# Indoor FPV quadcopter, 55 mm class

**Who and why**
- Pilots who fly at home by video goggles, among people and furniture. They want a tiny quadcopter with character, repairable at the kitchen table.

**Flight**
- 55 mm between diagonally opposite rotors.
- 28 g ready to fly.
- 3.7 V supply, about 11 W in hover, 3 minutes a flight.
- Holds height in a 40° bank.
- Cruises 20° nose down, with the horizon in mid-picture.

**Size and fit**
- Fits a 90 × 90 × 50 mm pouch, battery connected and aerials up.
- Takes single lithium stick cells 11.5 mm wide, 42 mm long and 5.5 to 6.5 mm thick, swapped without tools.
- Set-up by USB micro-B with the cell in place; cable overmoulds reach 10.6 × 8.5 mm.
- Analogue video at 5.8 GHz, 25 mW at most; control at 2.4 GHz.

**Use and abuse**
- Dry rooms, 10 to 30 °C.
- Blade tips guarded all round against curtains and walls.
- Allow for a blow of 50 times its own weight at any corner.
- Rotors stop on disarming or a lost link.
- May stand switched on between flights without heat damage.
- A motor can be replaced with one small screwdriver.

**Look**
- A green one-eyed monster with horns and pointed ears; the lens is its eye.

**Making**
- 100 a year, to order.
- A desktop print workshop: 0.6 mm filament nozzles, a powder printer, no budget for moulds. One person assembles by hand.

# The design

Positions are in millimetres from the craft's middle at floor level: x across, y to the rear, z up.

**1. What the limits fix**

A 55 mm diagonal puts neighbouring rotors 38.9 mm apart. A 40 mm propeller would overlap its neighbour, so I take the 31 mm class, 30.4 mm across. Four duct rims of 35.4 mm then fit with 3.5 mm between them.

The parts add up to about 32 g, so I size for that and not for the 28 g asked. Two load cases follow:
- The corner blow is 0.032 × 9.81 × 50 = 16 N.
- A 40° bank needs 32 / cos 40° = 42 g of thrust.

**2. Four brushed motors, direct drive**

Brushless motors last longer, but each needs six transistors, 24 in all. A brushed motor needs one, and the controller has little room. I choose 6 × 15 mm coreless motors with the propellers pressed on their 0.8 mm shafts.

Each gives 0.6 mN·m at 40,000 rpm: 0.0006 × 4,190 = 2.5 W at the shaft. I estimate 12 g of thrust from each, 48 g in all. Bushes inside the motor carry the rotor; there is no gearing.

**3. Cell below, boards in the gaps**

The cell is 11.5 mm wide and can't sink between the ducts. On top it would take the camera's place. It therefore slides in lengthwise underneath, and the motor holders' feet keep its carrier 1.6 mm off the floor.

The controller lies flat under the ducts, with narrow wings for the motor sockets. A second flat board for radio and video would reach into the rotor throats, so that one stands upright behind the camera and leans back with it by 20°.

**4. Ducts apart from the arms**

A frame printed in one piece saves two screws, but a cracked duct would then scrap the arms, collars and board pocket. I split it into a black PETG chassis and a translucent PETG duct set.

- **Arms:** 3.2 × 5 mm. From motor axis to the bracing plate is 15.6 mm, so a blow on a motor gives 16 × 15.6 = 250 N·mm. With rounded top edges the section modulus is about 12.5 mm³ upward and 8.2 mm³ sideways: 20 and 30 MPa, against roughly 45 MPa for PETG along its layers. A sideways blow on the motor's foot, 15 mm lower, also twists the arm by 16 × 15 = 240 N·mm: about 20 MPa of shear, which with the bending comes to 46 MPa. Arms 4 mm wide would bring that to about 30 MPa for 0.2 g more. Arms 2.4 mm wide would save 0.2 g, but a sideways blow would put 250 / 4.8 = 52 MPa in them.
- **Duct wall:** 1.15 mm, two beads of the nozzle. One 0.6 mm bead would save about 2 g but has only a quarter of the bending strength. The throat leaves 0.8 mm at the blade tips.

**5. Motors that come out from below**

Glueing the cans into the arms would be lighter, but would make a motor change destructive. Each can goes into a PETG holder reamed to 5.97 mm. Two screws draw the holder up under the chassis, where a conical lip captures the can's front edge. The holder's floor backs the rear cap while the propeller is pressed on.

**6. Keeping motor buzz off the gyro**

At 40,000 rpm the rotors shake the frame at 667 Hz. Two spring fingers catch the controller during assembly. After that it floats between four foam pads, squeezed from 1 to 0.7 mm by the battery holder, with 0.3 mm free round its edge. The pads' stiffness, about 16 N/mm, under some 1.5 g puts the resonance near 500 Hz, too close to the rotors' speed in hover. Softer or smaller pads have to be worked out before release.

**7. Current, stops and heat**

Hover takes about 3 A and full throttle about 6 A. Four stalled motors take 4 × 3.7 / 1.2 = 12.3 A, plus 0.5 A for the electronics.
- A small 2 A battery plug is out. The keyed BT2.0 carries 9 A, and 15 A in bursts.
- The 205 mAh cell gives 6.2 A at 30 C, and 14 A at 70 C in bursts.
- Each motor plug carries 2.5 A against 1.3 A running. The processor cuts a motor that takes over 2 A for 50 ms.
- Disarming or a lost link turns the transistors off.
- The video transmitter draws 5 V × 0.2 A = 1 W, nearly all of it heat. The radio processor, back to back with it, reads its own temperature and, when disarmed, switches the video supply off at 70 °C.

**8. A cell that slides in and stays**

The slot is 12 × 7.2 mm. A 3 mm foam pad has 2.5 mm left over a 5.5 mm cell and 1.5 mm over a 6.5 mm one. It presses a 6 mm cell on a rail with about 5 N, in front of a 0.6 mm lip. The blow asks 0.0053 × 9.81 × 50 = 2.6 N.

**9. The monster's face**

The 0.6 mm nozzle can't draw horn tips 1 mm across, so the canopy is sintered in PA12 and painted. The camera snaps into a separate PETG holder, which stands in the chassis at the 20° tilt.

The radio aerial is a quarter wave, 31 mm. Standing wholly above the crown it would break the 50 mm height, so its lower part runs inside the canopy.

**10. Making**

- **Chassis:** filament print on its flat underside, so that arms and spring fingers lie along the layers; supports in the controller's pocket; pilots drilled.
- **Duct set:** filament print, rotor axes upright; two pilots drilled.
- **Motor holders:** filament print, flange down; the foot's floor bridges between the legs; seat reamed.
- **Battery holder:** filament print on its rail, supports under the roof; holes drilled.
- **Camera holder:** filament print on its face, so that prongs and clip bend along the layers.
- **Canopy:** nylon powder print, which needs no supports under ears and crown; painted.
- **Boards:** two FR4 boards 0.8 mm thick, etched and reflowed; motor sockets soldered by hand.
- **Bought:** motors, propellers, camera, video transmitter, cell, connectors, aerials, foam, twelve M1.2 × 4 and two M1.2 × 6 tapping screws.

At 100 a year nothing here repays a mould.

**11. Assembly and service**

1. Solder all leads and aerials on the bench.
2. Lower the duct set over the arms; drive its two screws from below.
3. Click in the controller from below, then the camera holder from above.
4. Push in receiver and camera together, already wired to each other, and plug the receiver in.
5. Put each motor into its holder, plug first. Screw the holders on; twist the leads and plug them in.
6. Screw on the battery holder and press the battery leads into its clip.
7. Lead the aerials out and clip the canopy on.
8. Connect a cell, check rotor directions, failsafe and heat cut-out, and unplug it. Then press the propellers on, feet on the bench.
9. Slide in the cell and connect it.

A motor change takes the propeller, two screws and a plug; the old can is then pushed out of its holder. A duct change needs the canopy, camera, receiver and battery holder off.

**12. Check against the brief**

- **55 mm diagonal:** met.
- **28 g:** missed, at about 32 g. Bought parts take about 17 g and solid PETG prints about 11 g. The two-bead duct walls are my main trade of mass for strength. Single-bead walls would still leave 30 g. Would the buyer accept 34.5 g and 12 W in hover, with stronger rings?
- **3.7 V, 11 W, 3 minutes:** 0.205 Ah / 3 A = 4.1 minutes to empty, 3.3 at 80% discharge. At 34.5 g the motors' 2.5 A grow with the weight to the power 1.5: 2.5 × 1.12 + 0.5 = 3.3 A, or 12 W, 1 W more than asked, which leaves 3.0 minutes. To be tested.
- **40° bank:** to be tested. I estimate the centre of mass 1.8 mm behind the middle, so each rear rotor must give about 11.4 g of its 12. This margin is thin. At 34.5 g the sum is 12.2 g, so the cell has to move 32 × 1.8 / 5.3 = 11 mm forward, its stops and lip with it, which asks 11.3 g of each rotor. Its tail then ends flush with the holder's rear hoop, so a lip that still springs and a grip for pulling the cell out have to be worked out. Those 11.3 g are only 6% under my estimate, so the thrust has to be measured before release.
- **Horizon at cruise:** met, camera at 20°.
- **Pouch:** met, about 80 mm long over the battery leads, 74.3 mm wide, 44 mm high over the aerial.
- **Cells, no tools:** met for 5.5 to 6.5 mm. The foam presses least on the thinnest, whose hold in a blow is to be tested.
- **USB with the cell in:** met for a centred cell, which the largest overmould clears by 0.2 mm. A cell that lies to that side is 0.05 mm in its way and has to be pushed over.
- **Radio bands and 25 mW:** met by the choice of radio parts.
- **Guarded tips:** met at the sides. The ducts are open above and below. Hair or a finger can reach the blades there, as on other whoops: the instructions have to tell pilots to tie long hair back, and to disarm before anyone picks the craft up. Whether that is enough among people is a question for the buyer.
- **Corner blow:** missed by the duct rings and the arms. The arms hold an upward blow, and a sideways one at their own height, on paper, which is to be tested. A sideways one on a motor's foot they don't: they have to grow to 4 mm, and the duct notches with them. Across a plain duct ring, 0.318 × 16 × 16.6 = 84 N·mm gives 55 MPa in the 7 × 1.15 mm wall, past PETG's yield, and the arm notches weaken it further. The rings are the weakest spots. Before release they need a third bead, which weighs a little more than the second, about 2.3 g. The blades leave it no room inside; outside it takes about 0.55 mm from the chassis beside each duct, where the walls round the camera holder's socket have to be worked out anew.
- **Rotor stop, standing heat in rooms up to 30 °C:** to be tested; both the disarm cut and the heat cut-out depend on firmware.
- **Motor change with one screwdriver:** to be tested; the pressed-on propeller and the pressed-in can must also come loose with it.
- **Monster look:** met.
- **100 a year without moulds:** met.

**13. Weak rings and a heavy tail**

The model that follows has neither the rings' third bead, nor the wider arms, nor the softer or smaller controller pads, nor the cell's move. The rings, arms and pads hold up its release, and so does the cell's move, since the third bead's weight uses up the thrust.

design.py (build123d, millimetres) builds the pieces and their assembly, and ends with product, the parts list, where each made piece names the folder of its shop programs. Its other words: bodies: what moves as one, the first standing still; joins: how the copies of a body hold; joints: a tree, each at 0 in the pose drawn; flexible: thin and springy; cables: drawn only; order: each copy with the way it comes from, and how far; show: about six seconds of the product at work; yearly: how many are made in a year; spec: the ratings, loads, sizes and flows of such a product; drives: what moves each axis; balances: it walks, flies, swims or balances. Part 1 of 2:

FILE: design.py
"""Tiny Whoop Nano: a one-cell ducted FPV quadcopter in a printed 55 mm frame. The lens looks toward -y."""

import math

from build123d import *


LOW = (Align.CENTER, Align.CENTER, Align.MIN)
HIGH = (Align.CENTER, Align.CENTER, Align.MAX)
FROM_BELOW = Rot(180, 0, 0)

# Rotors: name, bearing from the middle, hand (1 turns anticlockwise from above), bearing of a blade's tip
DIAGONAL = 55
REACH = DIAGONAL / 2
OFFSET = REACH * math.cos(math.radians(45))
ROTORS = [("front right", 225, -1, 20), ("front left", 315, 1, 37), ("rear left", 45, -1, 48), ("rear right", 135, 1, 6)]
TILT = 20  # camera and receiver lean back by this

# Screws: M1.2 x 4, self-tapping; the two that hold the duct set are 6 long
SCREW_D, SCREW_L, DUCT_SCREW_L, SCREW_HEAD_D, SCREW_HEAD_H = 1.2, 4, 6, 2.3, 1
PILOT_D, CLEAR_D, BOSS_D = 0.95, 1.4, 3.4
UNDER_HEAD = 0.8  # what each short screw clamps; 3.2 of it, 2.7 diameters, stand in the chassis
LEAD_IN = 0.3
PLAY, SLOT_PLAY = 0.2, 0.15  # a side: between printed pieces, and in a slot that locates
BARB = 0.5  # how far each snap catches: twice what a print strays
CATCH_SLOPE = math.tan(math.radians(30))  # catch faces stand at 60 degrees to the pull: they draw the piece home, and let go at a firm tug
PRELOAD = 0.1  # how far a clip, finger or crush rib is drawn into what it presses on

# Duct set
DUCT_Z, RIM_Z = 15, 22
THROAT_R, WAIST_R = 16, 17.15
MOUTH_R, RIM_R, SKIRT_R = 16.5, 17.7, 17.35
LIP_H, FLARE_H = 0.6, 1.8
WEB_Z, WEB_OUT, WEB_IN = 19.8, 21.7, 15.2  # its height, and the centres of its two coves
DUCT_SCREW_Y = 17.4
RIB_X, RIB_W, RIB_Z = 9.5, 1.6, 18.8
LUG_Z, LUG_Y, LUG_L = 23.2, 2.3, 5.2
REST_X, REST_W, REST_R = 6.5, 1.2, 18.7  # a stub on each front rim, under the canopy's edge

# Chassis
BASE_Z, ARM_Z, DECK_Z = 12.4, 17.4, 20.4
ARM_W, ARM_ROOT = 3.2, 9
COLLAR_R, BAND_Z, CONE_R, COLLAR_Z, COLLAR_LIP_R = 4.8, 14, 4.6, 17.6, 2.4
CONE_TOP_R = 4.1  # two beads round the can
HOLDER_SCREW_R, BOSS_Z, BOSS_TOP_D, BOSS_RIB_Z = 6.1, 15.8, 3, 17
SEAT_D, SEAT_Z = 6.3, 16.45  # clear of the can, which the cone above this height centres
PLATE_X, PLATE_CLEAR_R, RING_Y = 9.2, 15.6, 12  # the plate braces each arm's root under the duct wall
BEAM_X, BEAM_W, WINDOW_CORNER = 6.6, 1.9, 11.4  # the window's half width, the beam beside it, and x + y of its cut corners
WINDOW_FRONT, WINDOW_REAR, PARTS_Z = -5.7, 8.1, 16  # the parts on the controller stay under this height
LOBE_X, TONGUE_W, SINK_D, SINK_H = 4.2, 4.8, 2.6, 1.2
WELL_W, FINGER_T, FINGER_H, FINGER_GAP, FINGER_BARB_L = 9.4, 1.1, 2, 0.7, 1.8
GUIDE_X, GUIDE_WALL, GUIDE_V = 5.9, 1.2, -4.4  # pads inside the beams, on which the receiver's tongue lies
LATCH_X, LATCH_W, LATCH_V, LATCH_H = 2.4, 1.2, -3.6, 1.2  # the slot in that tongue, and the nose that clicks into it
TRAY_SCREW_X, TRAY_SCREW_Y = 2.9, 12.8

# Coreless motor 6 x 15 with a 0.8 shaft
CAN_D, CAN_L, CAN_WALL, CAN_Z = 6, 15, 0.3, 16.8
SHAFT_D, SHAFT_OUT, NOSE_D, NOSE_H = 0.8, 4.5, 2.2, 0.5
BUSH_D, BUSH_L, SLEEVE_L = 1.6, 1.4, 11
MAGNET_D, MAGNET_L, COIL_D, COIL_WALL, COIL_Z = 4.2, 9, 5.1, 0.3, -1.2
COMMUTATOR_D, COMMUTATOR_L, CAP_H = 1.6, 1.6, 1.2

# Motor holder
FLANGE_T, FLANGE_R, CAGE_R, GRIP_L = 1.4, 4.4, 4, 3.6
HOLDER_BORE = 5.97  # reamed: a press on the can, which foot and collar also capture
CAGE_LEG_W, CAGE_LEGS = 2.2, (45, 120, 240, 315)  # bearings from the outward end of the arm
FOOT_H, PLUG_WAY, WAY_END = CAN_Z - CAN_L, 3.8, 1.2  # the foot, and the way out for the motor's plug and leads, which ends this far past the axis

# Propeller. Stations: radius, then bearing and height of the leading and of the trailing edge
HUB_Z, HUB_R, HUB_H, HUB_WALL, BLADES = 18, 3.25, 4.4, 0.6, 4
PROP_PRESS = 0.03  # the bore as such propellers are sold
BLADE = [(2.9, 47, 4.1, -42, 0.5), (6, 35, 4.1, -27, 0.45), (9, 25, 4, -19, 0.7), (12, 14, 3.5, -17, 1.1), (15.2, 0, 2.7, -18, 1.6)]
BLADE_T, BLADE_EDGE, CAMBER = 0.4, 0.16, 0.05
DIMPLE_D, DIMPLE_H = 1, 0.15  # on the crown of the hub

# Boards
BOARD_T, ROUTER_R = 0.8, 0.5
FC_Z, FC_Y, FC_CORNER, FC_WING_X, FC_WING_Y = 13.9, 8.4, 12.4, 18.2, 4.2
FC_PLAY = 0.3  # all round, so that only the foam touches the gyro's board; the holder's foam lifts it off the barbs
PAD_X, PAD_W, PAD_L, PAD_T, PAD_GAP = 7.3, 1.4, 7, 1, 0.7  # foam above and below that board, squeezed by 30%
SOCKET_X, SOCKET_PIN_Y = 15.4, 1.75
USB_X = 10.2  # the largest micro-B overmould, 10.6 x 8.5, passes cell, holder and motor leads
RX_Y, RX_Z = 0.6, 21  # the front lower edge of the receiver's wings
RX_WING_X, RX_TIP_H, RX_SHOULDER, RX_WING_H = 14.6, 3, (12.2, 5.4), 6.4
RX_TOP, RX_TOP_X, RX_NECK_X, RX_FOOT = 9.9, 4.9, 6.8, -5.2
VTX_W, VTX_H, VTX_T, VTX_V, VTX_FEED = 10.6, 10.4, 2.2, 2.8, 2

# Camera: depths run back from the front of the eye ring
EYE_Y, EYE_Z, EYE_R, EYE_RING_R = -8.7, 30.6, 5.1, 6.3
LENS_DEPTH, LENS_R, LENS_FACE_R, LENS_GLASS_R, LENS_L = 0.5, 4.8, 4, 2.7, 2.7
GLASS_SEAT, GLASS_RIM, LENS_RINGS = 0.55, 0.2, [(2, 0.8), (1.5, 1.05), (1, 1.3), (0.5, 1.8)]  # radius and depth of each ring behind the glass
NECK_R, NECK_L, CAMERA_W, CAMERA_L = 3.7, 2.1, 9, 10.2

# Camera holder
CLIP_T, CLIP_WALL, CLIP_HORN, CLIP_CATCH = 2, 1.2, 3, 0.45
STEM_W, PRONG_W, PRONG_GAP, CRUSH_H = 5.2, 1.2, 0.7, 0.4
SHELF_W, SHELF_L = 8, 1.8
PRONG_TOP, PRONG_CATCH, PRONG_END = -5.7, -13, -14.5

# Canopy, sintered in nylon because the 0.6 nozzle can't draw its horns and ears
# Rows: height, front, widest line, rear, half width, fullness of the front (2 is an ellipse)
CANOPY = [(19.4, -21.6, -2, 11.4, 6.5, 1.6), (20.6, -18.6, -2, 11.3, 6.7, 1.65), (22, -14.9, -2, 11.1, 6.9, 1.8), (23.3, -12.2, -2, 10.8, 7.2, 2.05),
          (24.6, -10.6, -2, 10.4, 7.5, 2.45), (26.2, -9.5, -2, 9.9, 7.8, 2.9), (28, -8.8, -2, 9.1, 8, 3.1), (30, -8.1, -1.9, 7.7, 8.15, 3.1),
          (31.9, -7.4, -1.8, 5.8, 8, 3), (33.3, -6.9, -1.9, 4.3, 7, 2.9), (34.6, -6.3, -2, 3, 5.7, 2.7), (35.7, -5.6, -2.1, 1.7, 4.2, 2.4),
          (36.5, -4.5, -2.1, 0.4, 2.5, 2), (36.85, -3.1, -2.1, -1.1, 1, 2)]
SHELL, TAIL_FULLNESS = 0.85, 2.6
CHIN_Y, THROAT_Y = -19.1, -12.4
TAIL_Y = 9.4  # behind this the shell comes down to the deck
HORN_ROOT, HORN_TIP, HORN_R, HORN_TIP_R = (3.35, -3.6, 34.9), (3.6, -4.3, 38.1), 1.15, 0.5
EAR = [(7.2, -2.7, 30.5, 3.6, 1.3), (11, -1.7, 29.4, 2.3, 1.1), (14.2, -0.9, 28.4, 0.95, 0.65), (15, -0.7, 28.2, 0.45, 0.4)]  # x, y, z, half chord, half thickness
EAR_SLOPE = 42
WING_SLOT = (-0.2, 4.4, 27.7)  # front, rear, top
CATCH_Y, CATCH_W, CATCH_T, CATCH_Z, CATCH_H = -3.6, 2, 0.9, 17.6, 1.8  # each clip hooks under a sloping roof that starts at this height
VENT_Z, VENT_W, VENT_H, VENT_PITCH = 26.2, 1.2, 4.4, 2.6

# Aerials
VIDEO_AERIAL, VIDEO_AERIAL_D, VIDEO_FEED_X = [(0.8, 5.7, 28.6), (0.8, 4.7, 32), (0.8, 4, 35), (0.6, 5.5, 37.6), (-0.2, 9.6, 37.5)], 1.6, 0.8
RADIO_AERIAL, RADIO_AERIAL_D = [(3.1, 3, 35), (-1.4, 3, 43.8)], 0.5
RADIO_RISER = [(5, 2.3, 17.9), (4.9, 4.5, 20.3), (4.7, 5.9, 24), (4.5, 5.7, 28), (4.1, 4.2, 31.8)]  # under the canopy; 31 in all, a quarter wave at 2.44 GHz
AERIAL_PLAY = 0.6

LINK_X, LINK_V = (-4, -2.8, -1.6, -0.4), 8.9  # battery, ground, two serial lines
CAMERA_PAD_X, CAMERA_PAD_V, FIVE_VOLT_PAD, RADIO_PAD = (-3.8, -2.4), -3.4, (13.2, 2.9), (5, -3)  # ground and video; supply
BATTERY_PAD_X, BATTERY_PAD_Y = -9.6, 1.15
WIRE_D, MOTOR_WIRE_D, SUPPLY_WIRE_D, BATTERY_WIRE_D = 0.6, 0.7, 0.8, 1.6  # the battery leads are 22 AWG
MOTOR_LEAD = [(19.8, 19.8, 1.9), (17.3, 17.3, 1), (14.6, 15, 2.6), (12.6, 13.2, 6.6), (11.6, 11.2, 9.6), (13, 9, 10.1), (15, 7.9, 7.8), (15.5, 6.8, 5.7), (15.6, 4.7, 5), (15.5, 2.8, 6.1)]
TWISTS, BATTERY_BEND = 2.25, 5

# Cell and battery holder
CELL_W, CELL_H, CELL_L, CELL_Y, CELL_Z = 11.5, 6, 42, -14.9, 3.2
CELL_PLAY, CELL_HEADROOM, STOP_X, TRAY_WALL = 0.25, 1.2, 2.6, 1.2
FLOOR_T, HOOP_L, PLATE_L, ARCH_Z, ARCH_Y = 1.6, 2, 5.2, 8.2, 11  # the sides are open under this height, for the USB plug
RAIL_W, TAIL_W, LIP_RISE, LIP_RAMP = 3, 8, 0.6, 1.4  # the rail under the whole cell, and its lip behind the cell's tail
SPINE_W, TIE_W, MOUTH = 6, 1.6, 0.6
FOAM_L, FOAM_T, FOAM_BEVEL = 20, 3, (5, 2.4)  # squeezed by a third, and by 17 to 50% on cells from 5.5 to 6.5 thick
LEAD_X, LEAD_Z = -8, 8.2  # the clip that grips the battery leads
# BT2.0, two 1 mm pins at 2.0; two cut corners key it
BT_W, BT_H, BT_KEY, BT_WALL, BT_L, BT_PLUG_L, BT_DEPTH = 6, 3.2, 1.1, 0.5, 6.2, 4.6, 3.4
BT_PITCH, BT_PIN_D, BT_CONTACT_D = 2, 1, 1.5

# JST SH, four pins at 1.0, upright on the controller behind the receiver
SH_Y, SH_PITCH, SH_W, SH_D, SH_H, SH_FLOOR = 6.35, 1, 6, 2.9, 4.25, 1.3
SH_PLUG_W, SH_PLUG_D, SH_MATED, SH_KEY = 5, 2.1, 6.3, 0.6

# Molex PicoBlade, two pins at 1.25, and USB micro-B
PICO_PITCH, PICO_W, PICO_D, PICO_H, PICO_PIN_IN = 1.25, 4.25, 3.2, 4.2, 1.15
PICO_WALL, PICO_FLOOR, PICO_GRIP = 0.5, 1.4, 1.2
PLUG_PRESS = 0.02  # friction fit of each plug in its socket
USB_W, USB_D, USB_H, USB_WALL = 7.5, 2.4, 5, 0.3

# Planes that lean with the camera: x across, y up the face, z forward
FORWARD = Vector(0, -math.cos(math.radians(TILT)), math.sin(math.radians(TILT)))
UPWARD = Vector(0, math.sin(math.radians(TILT)), math.cos(math.radians(TILT)))
EYE = Plane((0, EYE_Y, EYE_Z), (1, 0, 0), FORWARD)
LENS = EYE.offset(-LENS_DEPTH)
CLIP = LENS.offset(-LENS_L - (NECK_L + CLIP_T) / 2)
RX_FACE = Plane((0, RX_Y, RX_Z), (1, 0, 0), FORWARD)
RX_BACK = RX_FACE.offset(-BOARD_T)


def both_sides(half):
    """A closed outline from its right half."""
    return half + [(-x, y) for x, y in reversed(half) if x]


def fc_outline(play=0):
    y, wing_y, corner = FC_Y + play, FC_WING_Y + play, FC_CORNER + play * math.sqrt(2)
    quarter = [(corner - y, y), (corner - wing_y, wing_y), (FC_WING_X - 0.6 + play, wing_y), (FC_WING_X + play, wing_y - 0.6)]
    return both_sides([(x, -y) for x, y in quarter] + quarter[::-1])


def side_view(plane, x=0):
    """A sketch plane across a leaning one, at x: its own x runs up the face, its y forward."""
    return Plane(plane.from_local_coords((x, 0, 0)), UPWARD, (1, 0, 0))


def rotor_places(z=0):
    """Each motor axis, with x pointing outward along its arm."""
    return [Rot(0, 0, bearing) * Pos(REACH, 0, z) for _, bearing, _, _ in ROTORS]


def pilot(depth):
    """The hole for a tapping screw that enters from below."""
    with BuildPart(mode=Mode.PRIVATE) as hole:
        with BuildSketch(Plane.XZ):
            Polygon((0, 0), (PILOT_D / 2 + LEAD_IN, 0), (PILOT_D / 2, LEAD_IN), (PILOT_D / 2, depth), (0, depth), align=None)
        revolve(axis=Axis.Z)
    return hole.part


def make_duct_set():
    with BuildPart() as ring:
        with BuildSketch(Plane.XZ):
            with BuildLine():
                Polyline((THROAT_R, RIM_Z - FLARE_H - LIP_H), (THROAT_R, DUCT_Z + FLARE_H), (SKIRT_R - WAIST_R + THROAT_R, DUCT_Z), (SKIRT_R, DUCT_Z), (SKIRT_R, DUCT_Z + LIP_H))
                TangentArc((WAIST_R, DUCT_Z + FLARE_H), (SKIRT_R, DUCT_Z + LIP_H), tangent=(0, -1))
                Line((WAIST_R, DUCT_Z + FLARE_H), (WAIST_R, RIM_Z - FLARE_H - LIP_H))
                TangentArc((WAIST_R, RIM_Z - FLARE_H - LIP_H), (RIM_R, RIM_Z - LIP_H), tangent=(0, 1))
                Polyline((RIM_R, RIM_Z - LIP_H), (RIM_R, RIM_Z), (MOUTH_R, RIM_Z))
                TangentArc((THROAT_R, RIM_Z - FLARE_H - LIP_H), (MOUTH_R, RIM_Z), tangent=(0, 1))
            make_face()
        revolve(axis=Axis.Z)
        with BuildSketch(Plane.YZ):  # notch over the arm
            half = ARM_W / 2 + PLAY
            Polygon(*both_sides([(half + LEAD_IN, DUCT_Z), (half, DUCT_Z + LEAD_IN), (half, ARM_Z)]), align=None)
        extrude(amount=-RIM_R, mode=Mode.SUBTRACT)
    with BuildPart() as rest:
        with BuildSketch(Plane((OFFSET, -OFFSET, 0), (1, 0, 0), (0, -1, 0))):
            Polygon((WAIST_R - 0.3, DECK_Z + PLAY), (RIM_R - 0.3, DECK_Z + PLAY), (REST_R, RIM_Z - 0.4), (REST_R, RIM_Z), (WAIST_R - 0.3, RIM_Z), align=None)
        revolve(axis=Axis((OFFSET, -OFFSET, 0), (0, 0, 1)))
        with Locations((REST_X, 0, RIM_Z)):
            Box(REST_W, OFFSET, RIM_Z, align=(Align.CENTER, Align.MAX, Align.MAX), mode=Mode.INTERSECT)
    with BuildPart() as ducts:
        with BuildSketch(Plane.XY.offset(DUCT_Z)):  # webs between neighbours
            with PolarLocations((WEB_OUT + WEB_IN) / 2, 4):
                Rectangle(WEB_OUT - WEB_IN, 2 * BOSS_D)
            for centre in (WEB_OUT, WEB_IN):
                with PolarLocations(centre, 4):
                    Circle(math.hypot(OFFSET, centre - OFFSET) - WAIST_R + 0.03, mode=Mode.SUBTRACT)
            with Locations((0, DUCT_SCREW_Y), (0, -DUCT_SCREW_Y)):
                Rectangle(2 * BOSS_D, BOSS_D)
            with Locations(*rotor_places()):
                Circle(WAIST_R - 0.3, mode=Mode.SUBTRACT)
        extrude(amount=WEB_Z - DUCT_Z)
        with BuildSketch(Plane.XZ), GridLocations(2 * RIB_X, 0, 2, 1):  # ribs that carry the receiver
            Polygon(*both_sides([((WAIST_R - THROAT_R) / 2, RIB_Z), (RIB_W / 2, RIM_Z)]), align=None)
        extrude(amount=OFFSET / 2, both=True)
        with Locations(*rotor_places()):
            Cylinder(WAIST_R - 0.3, RIM_Z, align=LOW, mode=Mode.SUBTRACT)
        with Locations((RIB_X, LUG_Y, RIM_Z), (-RIB_X, LUG_Y, RIM_Z)):
            Box(RIB_W, LUG_L, LUG_Z - RIM_Z, align=LOW)
        with Locations(RX_FACE.offset(-BOARD_T / 2)):
            Box(2 * RX_WING_X, RX_TOP, BOARD_T + 2 * SLOT_PLAY, align=(Align.CENTER, Align.MIN, Align.CENTER), mode=Mode.SUBTRACT)
        chamfer(ducts.edges().group_by(Axis.Z)[-1].filter_by(Axis.X), LEAD_IN)
        add(rest.part)
        add(rest.part.mirror(Plane.YZ))
        with Locations(*rotor_places()):
            add(ring.part)
        with Locations((0, DUCT_SCREW_Y, DUCT_Z), (0, -DUCT_SCREW_Y, DUCT_Z)):
            add(pilot(WEB_Z - DUCT_Z), mode=Mode.SUBTRACT)
    return ducts.part


def make_chassis():
    with BuildPart() as limb:  # one arm with its collar, about the motor axis
        with Locations((0, 0, BASE_Z)):
            Box(REACH - ARM_ROOT, ARM_W, ARM_Z - BASE_Z, align=(Align.MAX, Align.CENTER, Align.MIN))
        fillet(limb.edges().filter_by(Axis.X).group_by(Axis.Z)[-1], 0.8)
        with BuildSketch(Plane.XZ):
            Polygon((0, BASE_Z), (COLLAR_R, BASE_Z), (COLLAR_R, BAND_Z), (CONE_R, BAND_Z), (CONE_TOP_R, COLLAR_Z), (0, COLLAR_Z), align=None)
        revolve(axis=Axis.Z)
        with BuildSketch(Plane.XY.offset(BASE_Z)):  # the band runs on round both bosses
            Rectangle(2 * HOLDER_SCREW_R, BOSS_TOP_D)
            with GridLocations(2 * HOLDER_SCREW_R, 0, 2, 1):
                Circle(BOSS_D / 2)
        extrude(amount=BAND_Z - BASE_Z)
        with Locations((HOLDER_SCREW_R, 0, BAND_Z), (-HOLDER_SCREW_R, 0, BAND_Z)):
            Cone(BOSS_TOP_D / 2 + 0.05, BOSS_TOP_D / 2 - 0.1, BOSS_Z - BAND_Z, align=LOW)
        with BuildSketch(Plane.XZ):  # a rib blends the outer boss into the cone
            Polygon((SEAT_D / 2, BAND_Z), (HOLDER_SCREW_R, BAND_Z), (HOLDER_SCREW_R, BOSS_Z), (HOLDER_SCREW_R - PILOT_D, BOSS_Z), (CONE_TOP_R, BOSS_RIB_Z), (SEAT_D / 2, BOSS_RIB_Z), align=None)
        extrude(amount=BOSS_TOP_D / 2 - 0.5, both=True)
        with BuildSketch(Plane.XZ):  # a conical lip captures the can's front edge
            seat = SEAT_D / 2
            Polygon((0, BASE_Z), (seat + LEAD_IN, BASE_Z), (seat, BASE_Z + LEAD_IN), (seat, SEAT_Z), (COLLAR_LIP_R, SEAT_Z + seat - COLLAR_LIP_R), (COLLAR_LIP_R, COLLAR_Z), (0, COLLAR_Z), align=None)
        revolve(axis=Axis.Z, mode=Mode.SUBTRACT)
        with Locations((HOLDER_SCREW_R, 0, BASE_Z), (-HOLDER_SCREW_R, 0, BASE_Z)):
            add(pilot(SCREW_L - 0.2), mode=Mode.SUBTRACT)
    pocket_y, pocket_z, barb_z = FC_Y + FC_PLAY, FC_Z + BOARD_T + PAD_GAP, FC_Z - PRELOAD
    with BuildPart() as chassis:
        with BuildSketch(Plane.XY.offset(BASE_Z)):  # plate under the ducts
            Rectangle(2 * PLATE_X, 2 * TRAY_SCREW_Y)
            with Locations(*rotor_places()):
                Circle(PLATE_CLEAR_R, mode=Mode.SUBTRACT)
            SlotCenterToCenter(2 * DUCT_SCREW_Y, TONGUE_W, rotation=90)
            with GridLocations(0, 2 * TRAY_SCREW_Y, 1, 2):
                SlotCenterToCenter(2 * LOBE_X, BOSS_D)
        extrude(amount=DUCT_Z - BASE_Z)
        with BuildSketch(Plane.XY.offset(DUCT_Z)):  # ring between the ducts
            Rectangle(2 * (BEAM_X + BEAM_W), 2 * RING_Y)
            with Locations(*rotor_places()):
                Circle(SKIRT_R + PLAY, mode=Mode.SUBTRACT)
        extrude(amount=DECK_Z - DUCT_Z)
        with Locations(*rotor_places()):
            add(limb.part)
        with BuildSketch(Plane.XY.offset(BASE_Z)):  # the controller's pocket, open below; it ends inside the ring, so the arms keep their depth
            Polygon(*fc_outline(FC_PLAY), align=None)
        extrude(amount=pocket_z - BASE_Z, mode=Mode.SUBTRACT)
        for front, top in ((WINDOW_FRONT, DECK_Z), (-WINDOW_REAR, PARTS_Z)):  # window for the receiver and the leads, longer under the camera
            with BuildSketch(Plane.XY.offset(BASE_Z)):
                Polygon(*both_sides([(WINDOW_CORNER + front, front), (BEAM_X, BEAM_X - WINDOW_CORNER), (BEAM_X, WINDOW_CORNER - BEAM_X), (WINDOW_CORNER - WINDOW_REAR, WINDOW_REAR)]), align=None)
            extrude(amount=top - BASE_Z, mode=Mode.SUBTRACT)
        with BuildSketch(Plane.YZ):  # lead-in for the link plug
            Polygon((WINDOW_REAR, ARM_Z), (TAIL_Y, DECK_Z), (WINDOW_REAR, DECK_Z), align=None)
        extrude(amount=SH_PLUG_W / 2 + LEAD_IN, both=True, mode=Mode.SUBTRACT)
        with Locations((0, 0, BASE_Z)):
            Box(WELL_W, 2 * (pocket_y + FINGER_T + FINGER_GAP), DUCT_Z - BASE_Z, align=LOW, mode=Mode.SUBTRACT)
        for side in (1, -1):  # a spring finger with a barb under the controller's front and rear edge
            with BuildSketch(Plane((side * (FINGER_GAP - WELL_W / 2), 0, 0), (0, side, 0), (side, 0, 0))) as finger:
                with Locations((pocket_y, BASE_Z)):
                    Rectangle(FINGER_T, FINGER_H, align=(Align.MIN, Align.MIN))
            extrude(amount=WELL_W - FINGER_GAP)
            with BuildSketch(finger.workplanes[0]):
                Polygon((pocket_y, BASE_Z), (pocket_y, barb_z), (FC_Y - BARB, barb_z), (FC_Y - BARB, barb_z - 0.2), align=None)
            extrude(amount=FINGER_BARB_L)
        for side in (1, -1):
            with BuildSketch(side_view(RX_FACE, side * GUIDE_X)):  # a pad in front of the receiver's tongue
                top = (DECK_Z - RX_Z) / UPWARD.Z - 0.6
                Polygon((GUIDE_V, 0), (top - LEAD_IN, 0), (top, LEAD_IN), (top, GUIDE_WALL), (GUIDE_V, GUIDE_WALL), align=None)
            extrude(amount=BEAM_X - GUIDE_X, dir=(side, 0, 0))
            with BuildSketch(Plane((0, CATCH_Y, 0), (side, 0, 0), (0, -side, 0))):  # notch for the canopy's clip, near the beam's neutral axis
                deep = BARB + SLOT_PLAY
                Polygon((BEAM_X, CATCH_Z), (BEAM_X, CATCH_Z - CATCH_H), (BEAM_X + deep, CATCH_Z - deep * CATCH_SLOPE - 0.3), (BEAM_X + deep, CATCH_Z - deep * CATCH_SLOPE), align=None)
                Polygon((BEAM_X, DECK_Z), (BEAM_X, DECK_Z - 2 * LEAD_IN), (BEAM_X + LEAD_IN, DECK_Z), align=None)
            extrude(amount=CATCH_W / 2 + SLOT_PLAY, both=True, mode=Mode.SUBTRACT)
        with BuildSketch(side_view(RX_BACK, -BEAM_X)):  # a spring finger across the window, behind the tongue
            with Locations((LATCH_V, -2 * SLOT_PLAY)):
                Rectangle(FINGER_H, FINGER_T, align=(Align.CENTER, Align.MAX))
        extrude(amount=BEAM_X + LATCH_X + LATCH_W / 2)
        with BuildSketch(side_view(RX_BACK, LATCH_X)):  # its nose bears on the slot's lower edge, and presses the board forward and down
            edge = LATCH_V - LATCH_H / 2
            root, tip = edge - CATCH_SLOPE * (2 * SLOT_PLAY + PRELOAD), edge + CATCH_SLOPE * (BARB - PRELOAD)
            Polygon((root, -2 * SLOT_PLAY), (LATCH_V + FINGER_H / 2, -2 * SLOT_PLAY), (tip + 0.3, BARB), (tip, BARB), align=None)
        extrude(amount=LATCH_W / 2, both=True)
        with BuildSketch(CLIP.offset(CLIP_T)):  # socket of the camera holder, with a sloping ledge for each barb
            half, deep = STEM_W / 2, BARB + SLOT_PLAY
            Polygon(*both_sides([(half + deep, PRONG_END - PLAY), (half + deep, PRONG_CATCH - deep / 2), (half, PRONG_CATCH), (half, PRONG_TOP)]), align=None)
        extrude(amount=-CLIP_T - CRUSH_H + PRELOAD, mode=Mode.SUBTRACT)
        chamfer(chassis.faces().sort_by(Axis.Z)[-1].inner_wires().sort_by(Axis.Y)[0].edges(), LEAD_IN)
        with Locations((0, 0, BASE_Z)):
            with GridLocations(2 * TRAY_SCREW_X, 2 * TRAY_SCREW_Y, 2, 2):
                add(pilot(DUCT_Z - BASE_Z), mode=Mode.SUBTRACT)
            with GridLocations(0, 2 * DUCT_SCREW_Y, 1, 2):
                Cylinder(CLEAR_D / 2, DUCT_Z - BASE_Z, align=LOW, mode=Mode.SUBTRACT)
                Cylinder(SINK_D / 2, SINK_H, align=LOW, mode=Mode.SUBTRACT)
    return chassis.part


def make_motor_holder():
    with BuildPart() as holder:
        with BuildSketch(Plane.XZ):
            Polygon((0, 0), (CAGE_R - 1, 0), (CAGE_R, FOOT_H - 0.4), (CAGE_R, BASE_Z - FLANGE_T - 0.4), (FLANGE_R, BASE_Z - FLANGE_T), (FLANGE_R, BASE_Z), (0, BASE_Z), align=None)
        revolve(axis=Axis.Z)
        with BuildSketch(Plane.XY.offset(BASE_Z)):
            SlotCenterToCenter(2 * HOLDER_SCREW_R, BOSS_D)
        extrude(amount=-UNDER_HEAD)
        with BuildSketch(Plane.XZ):  # grips the can under the flange; the foot's flat floor backs its rear cap
            free = CAN_D / 2 + 0.05
            Polygon((0, FOOT_H), (free, FOOT_H), (free, BASE_Z - GRIP_L), (HOLDER_BORE / 2, BASE_Z - GRIP_L),
                    (HOLDER_BORE / 2, BASE_Z - LEAD_IN), (HOLDER_BORE / 2 + LEAD_IN, BASE_Z), (0, BASE_Z), align=None)
        revolve(axis=Axis.Z, mode=Mode.SUBTRACT)
        with BuildSketch(Plane.XY.offset(FOOT_H)):  # four windows leave four legs
            Circle(FLANGE_R)
            with Locations(*[Rot(0, 0, bearing) for bearing in CAGE_LEGS]):
                Rectangle(2 * FLANGE_R, CAGE_LEG_W, align=(Align.MIN, Align.CENTER), mode=Mode.SUBTRACT)
        extrude(amount=BASE_Z - GRIP_L - FOOT_H, mode=Mode.SUBTRACT)
        with BuildSketch(), Locations((WAY_END, 0)):  # the window toward the arm runs out through the foot: the crimped plug, 4.25 x 3.2, leaves here
            Rectangle(FLANGE_R + WAY_END, PLUG_WAY, align=(Align.MAX, Align.CENTER))
        extrude(amount=FOOT_H, mode=Mode.SUBTRACT)
        with Locations((HOLDER_SCREW_R, 0, BASE_Z), (-HOLDER_SCREW_R, 0, BASE_Z)):
            Hole(CLEAR_D / 2, FLANGE_T)
    return holder.part


def make_battery_holder():
    side, ceiling, floor, end = CELL_W / 2 + CELL_PLAY, CELL_Z + CELL_H + CELL_HEADROOM, CELL_Z - FLOOR_T, TRAY_WALL - CELL_Y
    outer, roof, tail, ledge_z = side + TRAY_WALL, BASE_Z - TRAY_WALL, CELL_Y + CELL_L + PLAY, FC_Z - PAD_GAP
    with BuildPart() as tray:
        with BuildSketch(Plane.XZ):  # a sleeve round the cell
            Polygon(*both_sides([(outer - LEAD_IN, floor), (outer, floor + LEAD_IN), (outer, BASE_Z)]), align=None)
            Polygon(*both_sides([(side, CELL_Z), (side, ceiling)]), align=None, mode=Mode.SUBTRACT)
        extrude(amount=end, both=True)
        chamfer([edge for edge in tray.faces().sort_by(Axis.Y)[-1].inner_wires()[0].edges() if edge.center().Z > CELL_Z + PLAY], MOUTH)
        with BuildSketch(Plane.YZ):  # an arch leaves two hoops; a driver and the USB plug pass between them
            Polygon(*both_sides([(end - HOOP_L, floor), (end - HOOP_L, CELL_Z), (ARCH_Y, ARCH_Z)]), align=None)
        extrude(amount=outer, both=True, mode=Mode.SUBTRACT)
        with BuildSketch(Plane.YZ):  # room for the foam, between the two screw plates
            Polygon(*both_sides([(end - PLATE_L, ceiling), (end - PLATE_L - roof + ceiling, roof)]), align=None)
        extrude(amount=side, both=True, mode=Mode.SUBTRACT)
        with BuildSketch(Plane.XY.offset(ceiling)):  # four windows leave a spine, tied to the sides
            length = end - PLATE_L - roof + ceiling - TIE_W / 2
            with GridLocations(side + SPINE_W / 2, length + TIE_W, 2, 2):
                Rectangle(side - SPINE_W / 2, length)
        extrude(amount=BASE_Z - ceiling, mode=Mode.SUBTRACT)
        with BuildSketch(Plane.XY.offset(floor)):  # a rail joins the two floors, and runs on as a spring tail
            Polygon(*both_sides([(RAIL_W / 2, -end), (RAIL_W / 2, end), (TAIL_W / 2, end), (RAIL_W / 2, tail), (RAIL_W / 2, tail + LIP_RISE + LIP_RAMP)]), align=None)
        extrude(amount=FLOOR_T)
        with BuildSketch(Plane.YZ):  # the cell rides over the tail's lip, and the foam presses it down behind
            Polygon((tail, CELL_Z), (tail + LIP_RISE + LIP_RAMP, CELL_Z), (tail + LIP_RISE, CELL_Z + LIP_RISE), (tail + LIP_RISE / 3, CELL_Z + LIP_RISE), align=None)
        extrude(amount=RAIL_W / 2, both=True)
        with Locations((0, -end, CELL_Z)), GridLocations(STOP_X + side, 0, 2, 1):  # stops over the cell's whole height
            Box(side - STOP_X, TRAY_WALL, ceiling - CELL_Z, align=(Align.CENTER, Align.MIN, Align.MIN))
        with BuildSketch(Plane.XZ):  # ledges carry the controller's foam, and take the pull on its plugs
            inside, outside = PAD_X - PAD_W / 2, PAD_X + PAD_W / 2
            Polygon((inside, ceiling), (outer, ceiling), (outside, roof), (outside, ledge_z), (inside, ledge_z), align=None)
            mirror(about=Plane.YZ)
        extrude(amount=PAD_L / 2 + LEAD_IN, both=True)
        with BuildSketch(Plane((-outer, end, LEAD_Z), (-1, 0, 0), (0, 1, 0))):  # a clip relieves the battery leads' solder joints
            wire, jaw = BATTERY_WIRE_D, BATTERY_WIRE_D + TRAY_WALL
            Polygon((0, -wire), (0, -wire - jaw - PLAY), (jaw, -wire - PLAY), (jaw, wire + 2 * BARB), (wire, wire + 2 * BARB), (wire - BARB, wire + BARB / 2), (wire, wire - BARB / 2), (wire, -wire), align=None)
        extrude(amount=-HOOP_L)
        with Locations(Pos(0, 0, ceiling) * FROM_BELOW), GridLocations(2 * TRAY_SCREW_X, 2 * TRAY_SCREW_Y, 2, 2):  # heads lie sunk, clear of the pouch
            CounterBoreHole(CLEAR_D / 2, SINK_D / 2, BASE_Z - UNDER_HEAD - ceiling, BASE_Z - ceiling)
    return tray.part


def make_cell_pad():
    with BuildPart() as pad:
        with BuildSketch(Plane.YZ):  # its rear end is skived, and starts above the holder's ceiling
            end, (run, rise) = FOAM_L / 2, FOAM_BEVEL
            Polygon((-end, 0), (-end, -FOAM_T), (end - run, -FOAM_T), (end, rise - FOAM_T), (end, 0), align=None)
        extrude(amount=SPINE_W / 2, both=True)
    return pad.part


def make_controller_pad():
    with BuildPart() as pad:
        Box(PAD_W, PAD_L, PAD_T, align=LOW)
    return pad.part


def make_camera_holder():
    seat, half, tongue = NECK_R - PRELOAD, STEM_W / 2, STEM_W / 2 - PRONG_W - PRONG_GAP
    outer, mouth = seat + CLIP_WALL, NECK_R - CLIP_CATCH
    with BuildPart() as holder:
        with BuildSketch():  # a clip that grips the camera's neck; below it two prongs, whose sloping barbs draw the foot down on the deck
            barb = PRONG_CATCH - (BARB - PRELOAD) / 2
            Polygon(*both_sides([(half - 0.2, PRONG_END), (half + BARB, barb - 0.2), (half + BARB, barb), (half, PRONG_CATCH + PRELOAD / 2), (half, PRONG_TOP),
                                 (SHELF_W / 2, PRONG_TOP), (SHELF_W / 2, -CAMERA_W / 2)]), align=None)
            Circle(outer)
            Rectangle(2 * outer, CLIP_HORN, align=(Align.CENTER, Align.MIN))
            Circle(seat, mode=Mode.SUBTRACT)
            Polygon(*both_sides([(mouth, 0), (mouth, CLIP_HORN - 1), (mouth + 2 * LEAD_IN, CLIP_HORN), (outer, CLIP_HORN), (outer, 2 * outer)]), align=None, mode=Mode.SUBTRACT)
            with Locations((0, PRONG_TOP)), GridLocations(2 * tongue + PRONG_GAP, 0, 2, 1):
                Rectangle(PRONG_GAP, -PRONG_END, align=(Align.CENTER, Align.MAX), mode=Mode.SUBTRACT)
        extrude(amount=CLIP_T)
        with Locations((0, -CAMERA_W / 2)):  # a shelf under the whole flat of the camera's body keeps it level
            Box(SHELF_W, -CAMERA_W / 2 - PRONG_TOP, SHELF_L, align=(Align.CENTER, Align.MAX, Align.MAX))
        with BuildSketch(Plane.YZ):  # the foot, and under it a crush rib that takes all play out of the socket
            foot = (DECK_Z - CLIP.origin.Z) / UPWARD.Z
            slope = math.tan(math.radians(TILT))
            Polygon((PRONG_TOP, 0), (PRONG_END + LEAD_IN, 0), (PRONG_END + 4 * LEAD_IN, -CRUSH_H), (foot + CRUSH_H * slope, -CRUSH_H), (foot + SHELF_L * slope, -SHELF_L), (PRONG_TOP, -SHELF_L), align=None)
        extrude(amount=tongue, both=True)
    return holder.part


def canopy_section(z, front, widest, rear, half, fullness):
    points = []
    for k in range(24):
        c, s = math.cos(k * math.pi / 12), math.sin(k * math.pi / 12)
        n, length = (TAIL_FULLNESS, rear - widest) if c > 0 else (fullness, widest - front)
        ray = (abs(c) ** n + abs(s) ** n) ** (-1 / n)
        points.append(Vector(half * ray * s, widest + length * ray * c, z))
    return Wire([Edge.make_spline(points, periodic=True, parameters=list(range(25)))])


def make_canopy():
    room = [(z - 0.5 - 0.3 * (z > 35), max(front + SHELL, THROAT_Y + 1), widest, rear - SHELL, half - SHELL, max(n, 2)) for z, front, widest, rear, half, n in CANOPY[1:-1]]
    with BuildPart() as fittings:  # one side's ear and horn
        for x, y, z, chord, thick in EAR:
            with BuildSketch(Plane.YZ.offset(x)), Locations((y, z)):
                Ellipse(chord, thick, rotation=EAR_SLOPE)
        loft()
        with Locations(Plane(HORN_ROOT, z_dir=Vector(HORN_TIP) - Vector(HORN_ROOT))):
            Cone(HORN_R, HORN_TIP_R, math.dist(HORN_ROOT, HORN_TIP), align=LOW)
        with Locations(HORN_TIP):
            Sphere(HORN_TIP_R + 0.02)
    with BuildPart() as canopy:
        add(Solid.make_loft([canopy_section(*row) for row in CANOPY]))
        add(fittings.part)
        add(fittings.part.mirror(Plane.YZ))
        with BuildSketch(Plane(EYE.origin, (1, 0, 0), -UPWARD)) as bead:  # eye ring
            Polygon((EYE_R - 0.2, -3), (EYE_RING_R + 0.2, -3), (EYE_RING_R, 0), (EYE_R - 0.2, 0), align=None)
            fillet(bead.vertices().group_by(Axis.Y)[-1].sort_by(Axis.X)[-1], 0.65)
        revolve(axis=Axis(EYE.origin, FORWARD))
        add(Solid.make_loft([canopy_section(*row) for row in room]), mode=Mode.SUBTRACT)
        with BuildSketch(Plane(EYE.origin, (1, 0, 0), -UPWARD)):
            Polygon((0, -4), (EYE_R, -4), (EYE_R, -LEAD_IN), (EYE_R + LEAD_IN + 0.1, 0.1), (0, 0.1), align=None)
        revolve(axis=Axis(EYE.origin, FORWARD), mode=Mode.SUBTRACT)
        for depth, radius in ((-0.1, LENS_FACE_R + 0.1), (LENS_R - LENS_FACE_R - 0.1, LENS_R + 0.1)):  # the way in for the lens
            with BuildSketch(LENS.offset(-depth)):
                Circle(radius)
            extrude(amount=EYE_Z - DECK_Z, dir=(0, 0, -1), mode=Mode.SUBTRACT)
        with BuildSketch(Plane.YZ):  # it sits on the front rims, its chin on the front web and its tail on the deck
            front, rear, top = WING_SLOT
            Polygon((CHIN_Y, RIM_Z), (CHIN_Y, WEB_Z), (THROAT_Y, WEB_Z), (THROAT_Y, RIM_Z), (front, RIM_Z), (front, top), (rear, top), (rear, RIM_Z), (TAIL_Y, RIM_Z), (TAIL_Y, DECK_Z), (REACH, DECK_Z),
                    (REACH, DUCT_Z), (-REACH, DUCT_Z), (-REACH, RIM_Z), align=None)
        extrude(amount=RIB_X, both=True, mode=Mode.SUBTRACT)
        with Locations(*rotor_places(RIM_Z)):  # chin and tail narrow between the ducts
            Cylinder(RIM_R + PLAY, RIM_Z - DUCT_Z, align=HIGH, mode=Mode.SUBTRACT)
        for side in (1, -1):  # clips whose sloping barbs draw it down, and let go at a firm pull
            with BuildSketch(Plane((0, CATCH_Y, 0), (side, 0, 0), (0, -side, 0))):
                out, barb = BEAM_X - SLOT_PLAY, CATCH_Z + PRELOAD - BARB * CATCH_SLOPE
                Polygon((out - CATCH_T, CATCH_Z - CATCH_H), (out - 0.1, CATCH_Z - CATCH_H), (BEAM_X + BARB, barb - 0.3), (BEAM_X + BARB, barb), (out, barb + (BARB + SLOT_PLAY) * CATCH_SLOPE), (out, RIM_Z + 0.2),
                        (out + 0.4, RIM_Z + 2), (out - CATCH_T, RIM_Z + 0.6), align=None)
            extrude(amount=CATCH_W / 2, both=True)
        with BuildSketch(Plane.XZ), Locations((0, VENT_Z)), GridLocations(VENT_PITCH, 0, 3, 1):  # vents behind the video transmitter
            SlotOverall(VENT_H, VENT_W, rotation=90)
        extrude(amount=-REACH, mode=Mode.SUBTRACT)
        for (a, b), d in ((VIDEO_AERIAL[:2], VIDEO_AERIAL_D), (RADIO_RISER[-2:], RADIO_AERIAL_D)):  # holes for the aerials, right through the shell
            with Locations(Plane(a, z_dir=Vector(b) - Vector(a))):
                Cylinder(d / 2 + AERIAL_PLAY, 2 * math.dist(a, b), align=LOW, mode=Mode.SUBTRACT)
    return canopy.part


def blade_section(hand, radius, lead, lead_z, trail, trail_z):
    a, b = (Vector(radius * math.cos(math.radians(t)), hand * radius * math.sin(math.radians(t)), z) for t, z in ((lead, lead_z), (trail, trail_z)))
    along = (b - a).normalized()
    up = (Vector(0, 0, 1) - along * along.Z).normalized()
    middle, edge = (a + b) / 2 + up * (CAMBER * (b - a).length), up * (BLADE_EDGE / 2)
    return Wire([Edge.make_three_point_arc(a + edge, middle + up * (BLADE_T / 2), b + edge), Edge.make_line(b + edge, b - edge),
                 Edge.make_three_point_arc(b - edge, middle - up * (BLADE_T / 2), a - edge), Edge.make_line(a - edge, a + edge)])


def make_propeller(hand):
    blade = Solid.make_loft([blade_section(hand, *station) for station in BLADE])
    with BuildPart() as propeller:
        with BuildSketch(Plane.XZ):
            with BuildLine():
                Polyline((0, HUB_H + HUB_R), (0, 0), (HUB_R, 0), (HUB_R, HUB_H))
                TangentArc((HUB_R, HUB_H), (0, HUB_H + HUB_R), tangent=(0, 1))
            make_face()
        revolve(axis=Axis.Z)
        with PolarLocations(0, BLADES):
            add(blade)
        with BuildSketch(Plane.XZ):  # the hub is cored out round its boss
            Polygon((NOSE_D / 2, 0), (HUB_R - HUB_WALL, 0), (HUB_R - HUB_WALL, HUB_H + 0.6), (NOSE_D / 2, HUB_H + 2.2), align=None)
        revolve(axis=Axis.Z, mode=Mode.SUBTRACT)
        Cylinder((SHAFT_D - PROP_PRESS) / 2, CAN_Z + SHAFT_OUT - HUB_Z, align=LOW, mode=Mode.SUBTRACT)
        with Locations((0, 0, HUB_H + HUB_R)):
            Cylinder(DIMPLE_D / 2, DIMPLE_H, align=HIGH, mode=Mode.SUBTRACT)
    return propeller.part


def make_propeller_cw():
    return make_propeller(-1)


def make_propeller_ccw():
    return make_propeller(1)


def make_motor_can():
    with BuildPart() as can:
        Cylinder(CAN_D / 2, CAN_L, align=HIGH)
        fillet(can.edges().group_by(Axis.Z)[-1], 0.4)
        Cylinder(NOSE_D / 2, NOSE_H, align=LOW)
        with BuildSketch(Plane.XZ):  # the shell, and the sleeve that carries magnet and bushes
            Polygon((0, NOSE_H), (0, -CAN_L), (CAN_D / 2 - CAN_WALL, -CAN_L), (CAN_D / 2 - CAN_WALL, -0.6), (NOSE_D / 2, -0.6), (NOSE_D / 2, -SLEEVE_L), (BUSH_D / 2, -SLEEVE_L), (BUSH_D / 2, NOSE_H), align=None)
        revolve(axis=Axis.Z, mode=Mode.SUBTRACT)
    return can.part


def make_motor_magnet():
    with BuildPart() as magnet:
        with BuildSketch(Plane.XY.offset(-SLEEVE_L)):
            Circle(MAGNET_D / 2)
            Circle(NOSE_D / 2, mode=Mode.SUBTRACT)
        extrude(amount=MAGNET_L)
    return magnet.part


def make_motor_bush():
    with BuildPart() as bush:
        with BuildSketch():
            Circle(BUSH_D / 2)
            Circle(SHAFT_D / 2 + 0.02, mode=Mode.SUBTRACT)
        extrude(amount=BUSH_L)
    return bush.part


def make_motor_cap():
    with BuildPart() as cap:
        with Locations((0, 0, -CAN_L)):
            Cylinder(CAN_D / 2 - CAN_WALL, CAP_H, align=LOW)
        with Locations((0, 0, CAP_H - CAN_L)), GridLocations(COMMUTATOR_D + 0.35, 0, 2, 1):  # brushes
            Box(0.3, BUSH_D, COMMUTATOR_L - 0.4, align=LOW)
    return cap.part


def make_motor_shaft():
    with BuildPart() as shaft:
        with Locations((0, 0, SHAFT_OUT)):
            Cylinder(SHAFT_D / 2, SHAFT_OUT + CAN_L - CAP_H, align=HIGH)
        chamfer(shaft.edges().filter_by(GeomType.CIRCLE), 0.1)
    return shaft.part


def make_motor_coil():
    heel, floor = CAP_H - CAN_L + 0.2, -SLEEVE_L - 0.1
    with BuildPart() as coil:
        with BuildSketch(Plane.XZ):  # cup winding on its commutator
            Polygon((SHAFT_D / 2, heel), (COMMUTATOR_D / 2, heel), (COMMUTATOR_D / 2, heel + COMMUTATOR_L), (COIL_D / 2, heel + COMMUTATOR_L), (COIL_D / 2, COIL_Z), (COIL_D / 2 - COIL_WALL, COIL_Z),
                    (COIL_D / 2 - COIL_WALL, floor - 0.3), (BUSH_D / 2, floor - 0.3), (BUSH_D / 2, floor), (SHAFT_D / 2, floor), align=None)
        revolve(axis=Axis.Z)
    return coil.part


def make_flight_controller():
    with BuildPart() as board:
        with BuildSketch() as outline:
            Polygon(*fc_outline(), align=None)
            fillet(outline.vertices(), 2 * ROUTER_R)
        extrude(amount=BOARD_T)
    return board.part


def make_receiver():
    edge = BEAM_X - SLOT_PLAY
    with BuildPart() as board:
        with BuildSketch() as outline:
            Polygon(*both_sides([(edge - 2 * LEAD_IN, RX_FOOT), (edge, RX_FOOT + 2 * LEAD_IN), (edge, 0), (RX_WING_X, 0), (RX_WING_X, RX_TIP_H), RX_SHOULDER, (RIB_X, RX_WING_H),
                                 (RX_NECK_X, RX_WING_H), (RX_TOP_X, RX_TOP - 1.2), (RX_TOP_X, RX_TOP)]), align=None)
            fillet([v for v in outline.vertices() if (round(abs(v.X), 2), round(v.Y, 2)) in ((round(edge, 2), 0), (RX_NECK_X, RX_WING_H), (RX_TOP_X, round(RX_TOP - 1.2, 2)))], ROUTER_R)
            with Locations((LATCH_X, LATCH_V)):  # the chassis' finger clicks in here, clear of the round ends
                SlotCenterToCenter(LATCH_W + 2 * LEAD_IN, LATCH_H, mode=Mode.SUBTRACT)
        extrude(amount=BOARD_T)
    return board.part


def make_video_transmitter():
    with BuildPart() as module:
        Box(VTX_W, VTX_H, BOARD_T, align=HIGH)
        with Locations((0, VTX_H / 2 - VTX_FEED, -BOARD_T)):  # screening can
            Box(VTX_W - 1.6, VTX_H - VTX_FEED - 0.8, VTX_T - BOARD_T, align=(Align.CENTER, Align.MAX, Align.MAX))
    return module.part

def make_camera():
    bevel, body = LENS_R - LENS_FACE_R, -LENS_L - NECK_L
    with BuildPart() as camera:
        with BuildSketch(Plane.XZ):  # lens barrel; a rolled lip holds the glass
            lip, rim = LENS_GLASS_R - GLASS_RIM, GLASS_RIM - GLASS_SEAT
            Polygon((0, -GLASS_SEAT), (LENS_GLASS_R, -GLASS_SEAT), (LENS_GLASS_R, rim), (lip, rim), (LENS_GLASS_R, -0.15), (LENS_FACE_R - 0.3, -0.15), (LENS_FACE_R - 0.3, 0), (LENS_FACE_R, 0),
                    (LENS_R, -bevel), (LENS_R, -LENS_L), (NECK_R, -LENS_L), (NECK_R, body), (0, body), align=None)
        revolve(axis=Axis.Z)
        for radius, depth in LENS_RINGS:
            Cylinder(radius, depth, align=HIGH, mode=Mode.SUBTRACT)
        with BuildSketch(Plane.XY.offset(body)):  # lens mount and sensor board
            RectangleRounded(CAMERA_W, CAMERA_W, 1)
        extrude(amount=-CAMERA_L - body)
    return camera.part


def make_lens_glass():
    with BuildPart() as glass:
        with BuildSketch(Plane.XZ):
            with BuildLine():
                edge = (LENS_GLASS_R - GLASS_RIM, GLASS_RIM - GLASS_SEAT)
                Polyline((0, 0), (0, -GLASS_SEAT), (LENS_GLASS_R, -GLASS_SEAT), (LENS_GLASS_R, GLASS_RIM - GLASS_SEAT), edge)
                TangentArc((0, 0), edge, tangent=(1, 0))
            make_face()
        revolve(axis=Axis.Z)
    return glass.part


def curve(points, start, end):
    return Edge.make_spline([Vector(p) for p in points], [Vector(start).normalized(), Vector(end).normalized()], scale=False)


def aerial(root, heading, points, diameter):
    with BuildPart() as wire:
        with BuildLine():
            add(curve([root, *points], heading, Vector(points[-1]) - Vector(points[-2])))
        with BuildSketch(Plane(root, z_dir=heading)):
            Circle(diameter / 2)
        sweep()
    return wire.part


def make_video_aerial():
    root = RX_BACK.from_local_coords((VIDEO_FEED_X, VTX_V + VTX_H / 2 - VTX_FEED, -BOARD_T - VIDEO_AERIAL_D / 2 - 0.05))
    return aerial(root, UPWARD, VIDEO_AERIAL, VIDEO_AERIAL_D)


def make_radio_aerial():
    return aerial(RX_BACK.from_local_coords(RADIO_PAD), -FORWARD, RADIO_RISER + RADIO_AERIAL, RADIO_AERIAL_D)


def make_motor_socket():
    with BuildPart() as socket:
        Box(PICO_W, PICO_D, PICO_H, align=HIGH)
        with Locations((0, 0, -PICO_FLOOR)):
            Box(PICO_W - 2 * PICO_WALL, PICO_D - 2 * PICO_WALL, PICO_H, align=HIGH, mode=Mode.SUBTRACT)
            with Locations((0, PICO_D / 2, -0.6)):  # keyway
                Box(1, PICO_D, PICO_H, align=HIGH, mode=Mode.SUBTRACT)
    return socket.part


def make_motor_plug():
    with BuildPart() as plug:
        with Locations((0, 0, -PICO_FLOOR)):
            Box(PICO_W - 2 * PICO_WALL + PLUG_PRESS, PICO_D - 2 * PICO_WALL, PICO_H - PICO_FLOOR, align=HIGH)
        with Locations((0, 0, -PICO_H)):
            Box(PICO_W, PICO_D - 2 * PICO_WALL, PICO_GRIP, align=HIGH)
        with Locations((0, PICO_D / 2 - PICO_WALL, -PICO_FLOOR - 0.8)):  # key
            Box(0.8, 2 * PICO_WALL - 0.2, PICO_H - PICO_FLOOR - 0.8, align=HIGH)
    return plug.part


def make_link_socket():
    with BuildPart() as socket:
        Box(SH_W, SH_D, SH_H, align=LOW)
        with Locations((0, 0, SH_FLOOR)):
            Box(SH_PLUG_W, SH_PLUG_D, SH_H, align=LOW, mode=Mode.SUBTRACT)
            with Locations((0, (SH_PLUG_D - SH_KEY) / 2, SH_FLOOR)):  # keyways, off the middle
                Box(SH_W, SH_KEY, SH_H, align=LOW, mode=Mode.SUBTRACT)
    return socket.part


def make_link_plug():
    with BuildPart() as plug:
        with Locations((0, 0, SH_FLOOR)):
            Box(SH_PLUG_W, SH_PLUG_D + PLUG_PRESS, SH_MATED - SH_FLOOR, align=LOW)
        chamfer(plug.edges().group_by(Axis.Z)[0], LEAD_IN)
        with Locations((0, (SH_PLUG_D - SH_KEY) / 2, 2 * SH_FLOOR + 0.2)):  # keys
            Box(SH_PLUG_W + 0.4, SH_KEY - 0.1, SH_H - 2 * SH_FLOOR - 0.2, align=LOW)
    return plug.part


def make_usb_socket():
    with BuildPart() as socket:
        with BuildSketch() as shell:
            Rectangle(USB_D, USB_W)
            chamfer(shell.vertices().group_by(Axis.X)[-1], 0.9)
        extrude(amount=-USB_H)
        with BuildSketch(Plane.XY.offset(-USB_H)):
            add(shell.sketch)
            offset(amount=-USB_WALL, kind=Kind.INTERSECTION)
            with Locations((-0.3, 0)):  # tongue
                Rectangle(0.6, 5, mode=Mode.SUBTRACT)
        extrude(amount=3.5, mode=Mode.SUBTRACT)
    return socket.part


def make_cell():
    with BuildPart() as cell:
        with BuildSketch(Plane.XZ):
            RectangleRounded(CELL_W, CELL_H, 1.2)
        extrude(amount=-CELL_L)
    return cell.part


def bt_outline(play=0):
    """The keyed section of the battery connector."""
    x, z, key = BT_W / 2 + play, BT_H / 2 + play, BT_KEY + play * (2 - math.sqrt(2))
    return [(-x, -z), (x - key, -z), (x, key - z), (x, z - key), (x - key, z), (-x, z)]


def make_cell_plug():
    with BuildPart() as plug:
        with BuildSketch(Plane.XZ):
            Polygon(*bt_outline(), align=None)
        extrude(amount=BT_PLUG_L)
        chamfer(plug.edges().group_by(Axis.Y)[-1], LEAD_IN)
        with BuildSketch(Plane.XZ), GridLocations(BT_PITCH, 0, 2, 1):
            Circle(BT_CONTACT_D / 2)
        extrude(amount=BT_PLUG_L, mode=Mode.SUBTRACT)
    return plug.part


def make_cell_contact():
    with BuildPart() as contact:
        with BuildSketch(Plane.XZ):
            Circle(BT_CONTACT_D / 2)
        extrude(amount=BT_PLUG_L)
        with BuildSketch(Plane.XZ):
            Circle(BT_PIN_D / 2)
        extrude(amount=BT_DEPTH, mode=Mode.SUBTRACT)
    return contact.part


def make_battery_pin():
    with BuildPart() as pin:
        with BuildSketch(Plane.XZ):
            Circle(BT_PIN_D / 2)
        extrude(amount=-BT_L)
        chamfer(pin.edges().group_by(Axis.Y)[0], LEAD_IN)
    return pin.part


def make_battery_socket():
    with BuildPart() as socket:
        with BuildSketch(Plane.XZ):
            Polygon(*bt_outline(BT_WALL), align=None)
        extrude(amount=-BT_L)
        with BuildSketch(Plane.XZ):
            Polygon(*bt_outline(-PLUG_PRESS / 2), align=None)
        extrude(amount=-BT_DEPTH, mode=Mode.SUBTRACT)
        with BuildSketch(Plane.XZ), GridLocations(BT_PITCH, 0, 2, 1):
            Circle((BT_PIN_D - PLUG_PRESS) / 2)
        extrude(amount=-BT_L, mode=Mode.SUBTRACT)
    return socket.part


def make_screw(length=SCREW_L):
    with BuildPart() as screw:
        Cylinder(SCREW_HEAD_D / 2, SCREW_HEAD_H, align=LOW)
        fillet(screw.edges().group_by(Axis.Z)[-1], 0.45)
        with Locations((0, 0, SCREW_HEAD_H)), PolarLocations(0, 2, angular_range=180):
            Box(1.3, 0.3, 0.5, align=HIGH, mode=Mode.SUBTRACT)
        with BuildSketch(Plane.XZ):
            Polygon((0, 0), (0, -length), (0.1, -length), (SCREW_D / 2, 1 - length), (SCREW_D / 2, 0), align=None)
        revolve(axis=Axis.Z)
    return screw.part


def make_duct_screw():
    return make_screw(DUCT_SCREW_L)


def socket_place(bearing):
    x, y = math.copysign(SOCKET_X, math.cos(math.radians(bearing))), math.copysign(1, math.sin(math.radians(bearing)))
    return Location((x, y * (SOCKET_PIN_Y - PICO_PIN_IN + PICO_D / 2), FC_Z), (0, 0, 90 - 90 * y))


MOTORS = rotor_places(CAN_Z)
SOCKETS = [socket_place(bearing) for _, bearing, _, _ in ROTORS]
PROPELLERS = {hand: [Location((axis.position.X, axis.position.Y, HUB_Z), (0, 0, tip)) for axis, (_, _, way, tip) in zip(MOTORS, ROTORS) if way == hand] for hand in (1, -1)}
MOTOR_SCREWS = [axis * Pos(x, 0) * FROM_BELOW for axis in rotor_places(BASE_Z - UNDER_HEAD) for x in (HOLDER_SCREW_R, -HOLDER_SCREW_R)]
DUCT_SCREWS = [Pos(0, y, BASE_Z + SINK_H) * FROM_BELOW for y in (-DUCT_SCREW_Y, DUCT_SCREW_Y)]
TRAY_SCREWS = [Pos(x, y, BASE_Z - UNDER_HEAD) * FROM_BELOW for x in (-TRAY_SCREW_X, TRAY_SCREW_X) for y in (-TRAY_SCREW_Y, TRAY_SCREW_Y)]
CELL_PLACE = Pos(0, CELL_Y, CELL_Z + CELL_H / 2)
CELL_PLUG = CELL_PLACE * Pos(0, CELL_L + BT_PLUG_L)
BATTERY_SOCKET = CELL_PLUG * Pos(0, -BT_DEPTH)
POLES = [Pos(side * BT_PITCH / 2, 0) for side in (-1, 1)]
LINK = Pos(0, SH_Y, FC_Z + BOARD_T)
PADS = [Pos(x, 0, z) * turn for z, turn in ((FC_Z + BOARD_T, Rot()), (FC_Z, FROM_BELOW)) for x in (-PAD_X, PAD_X)]
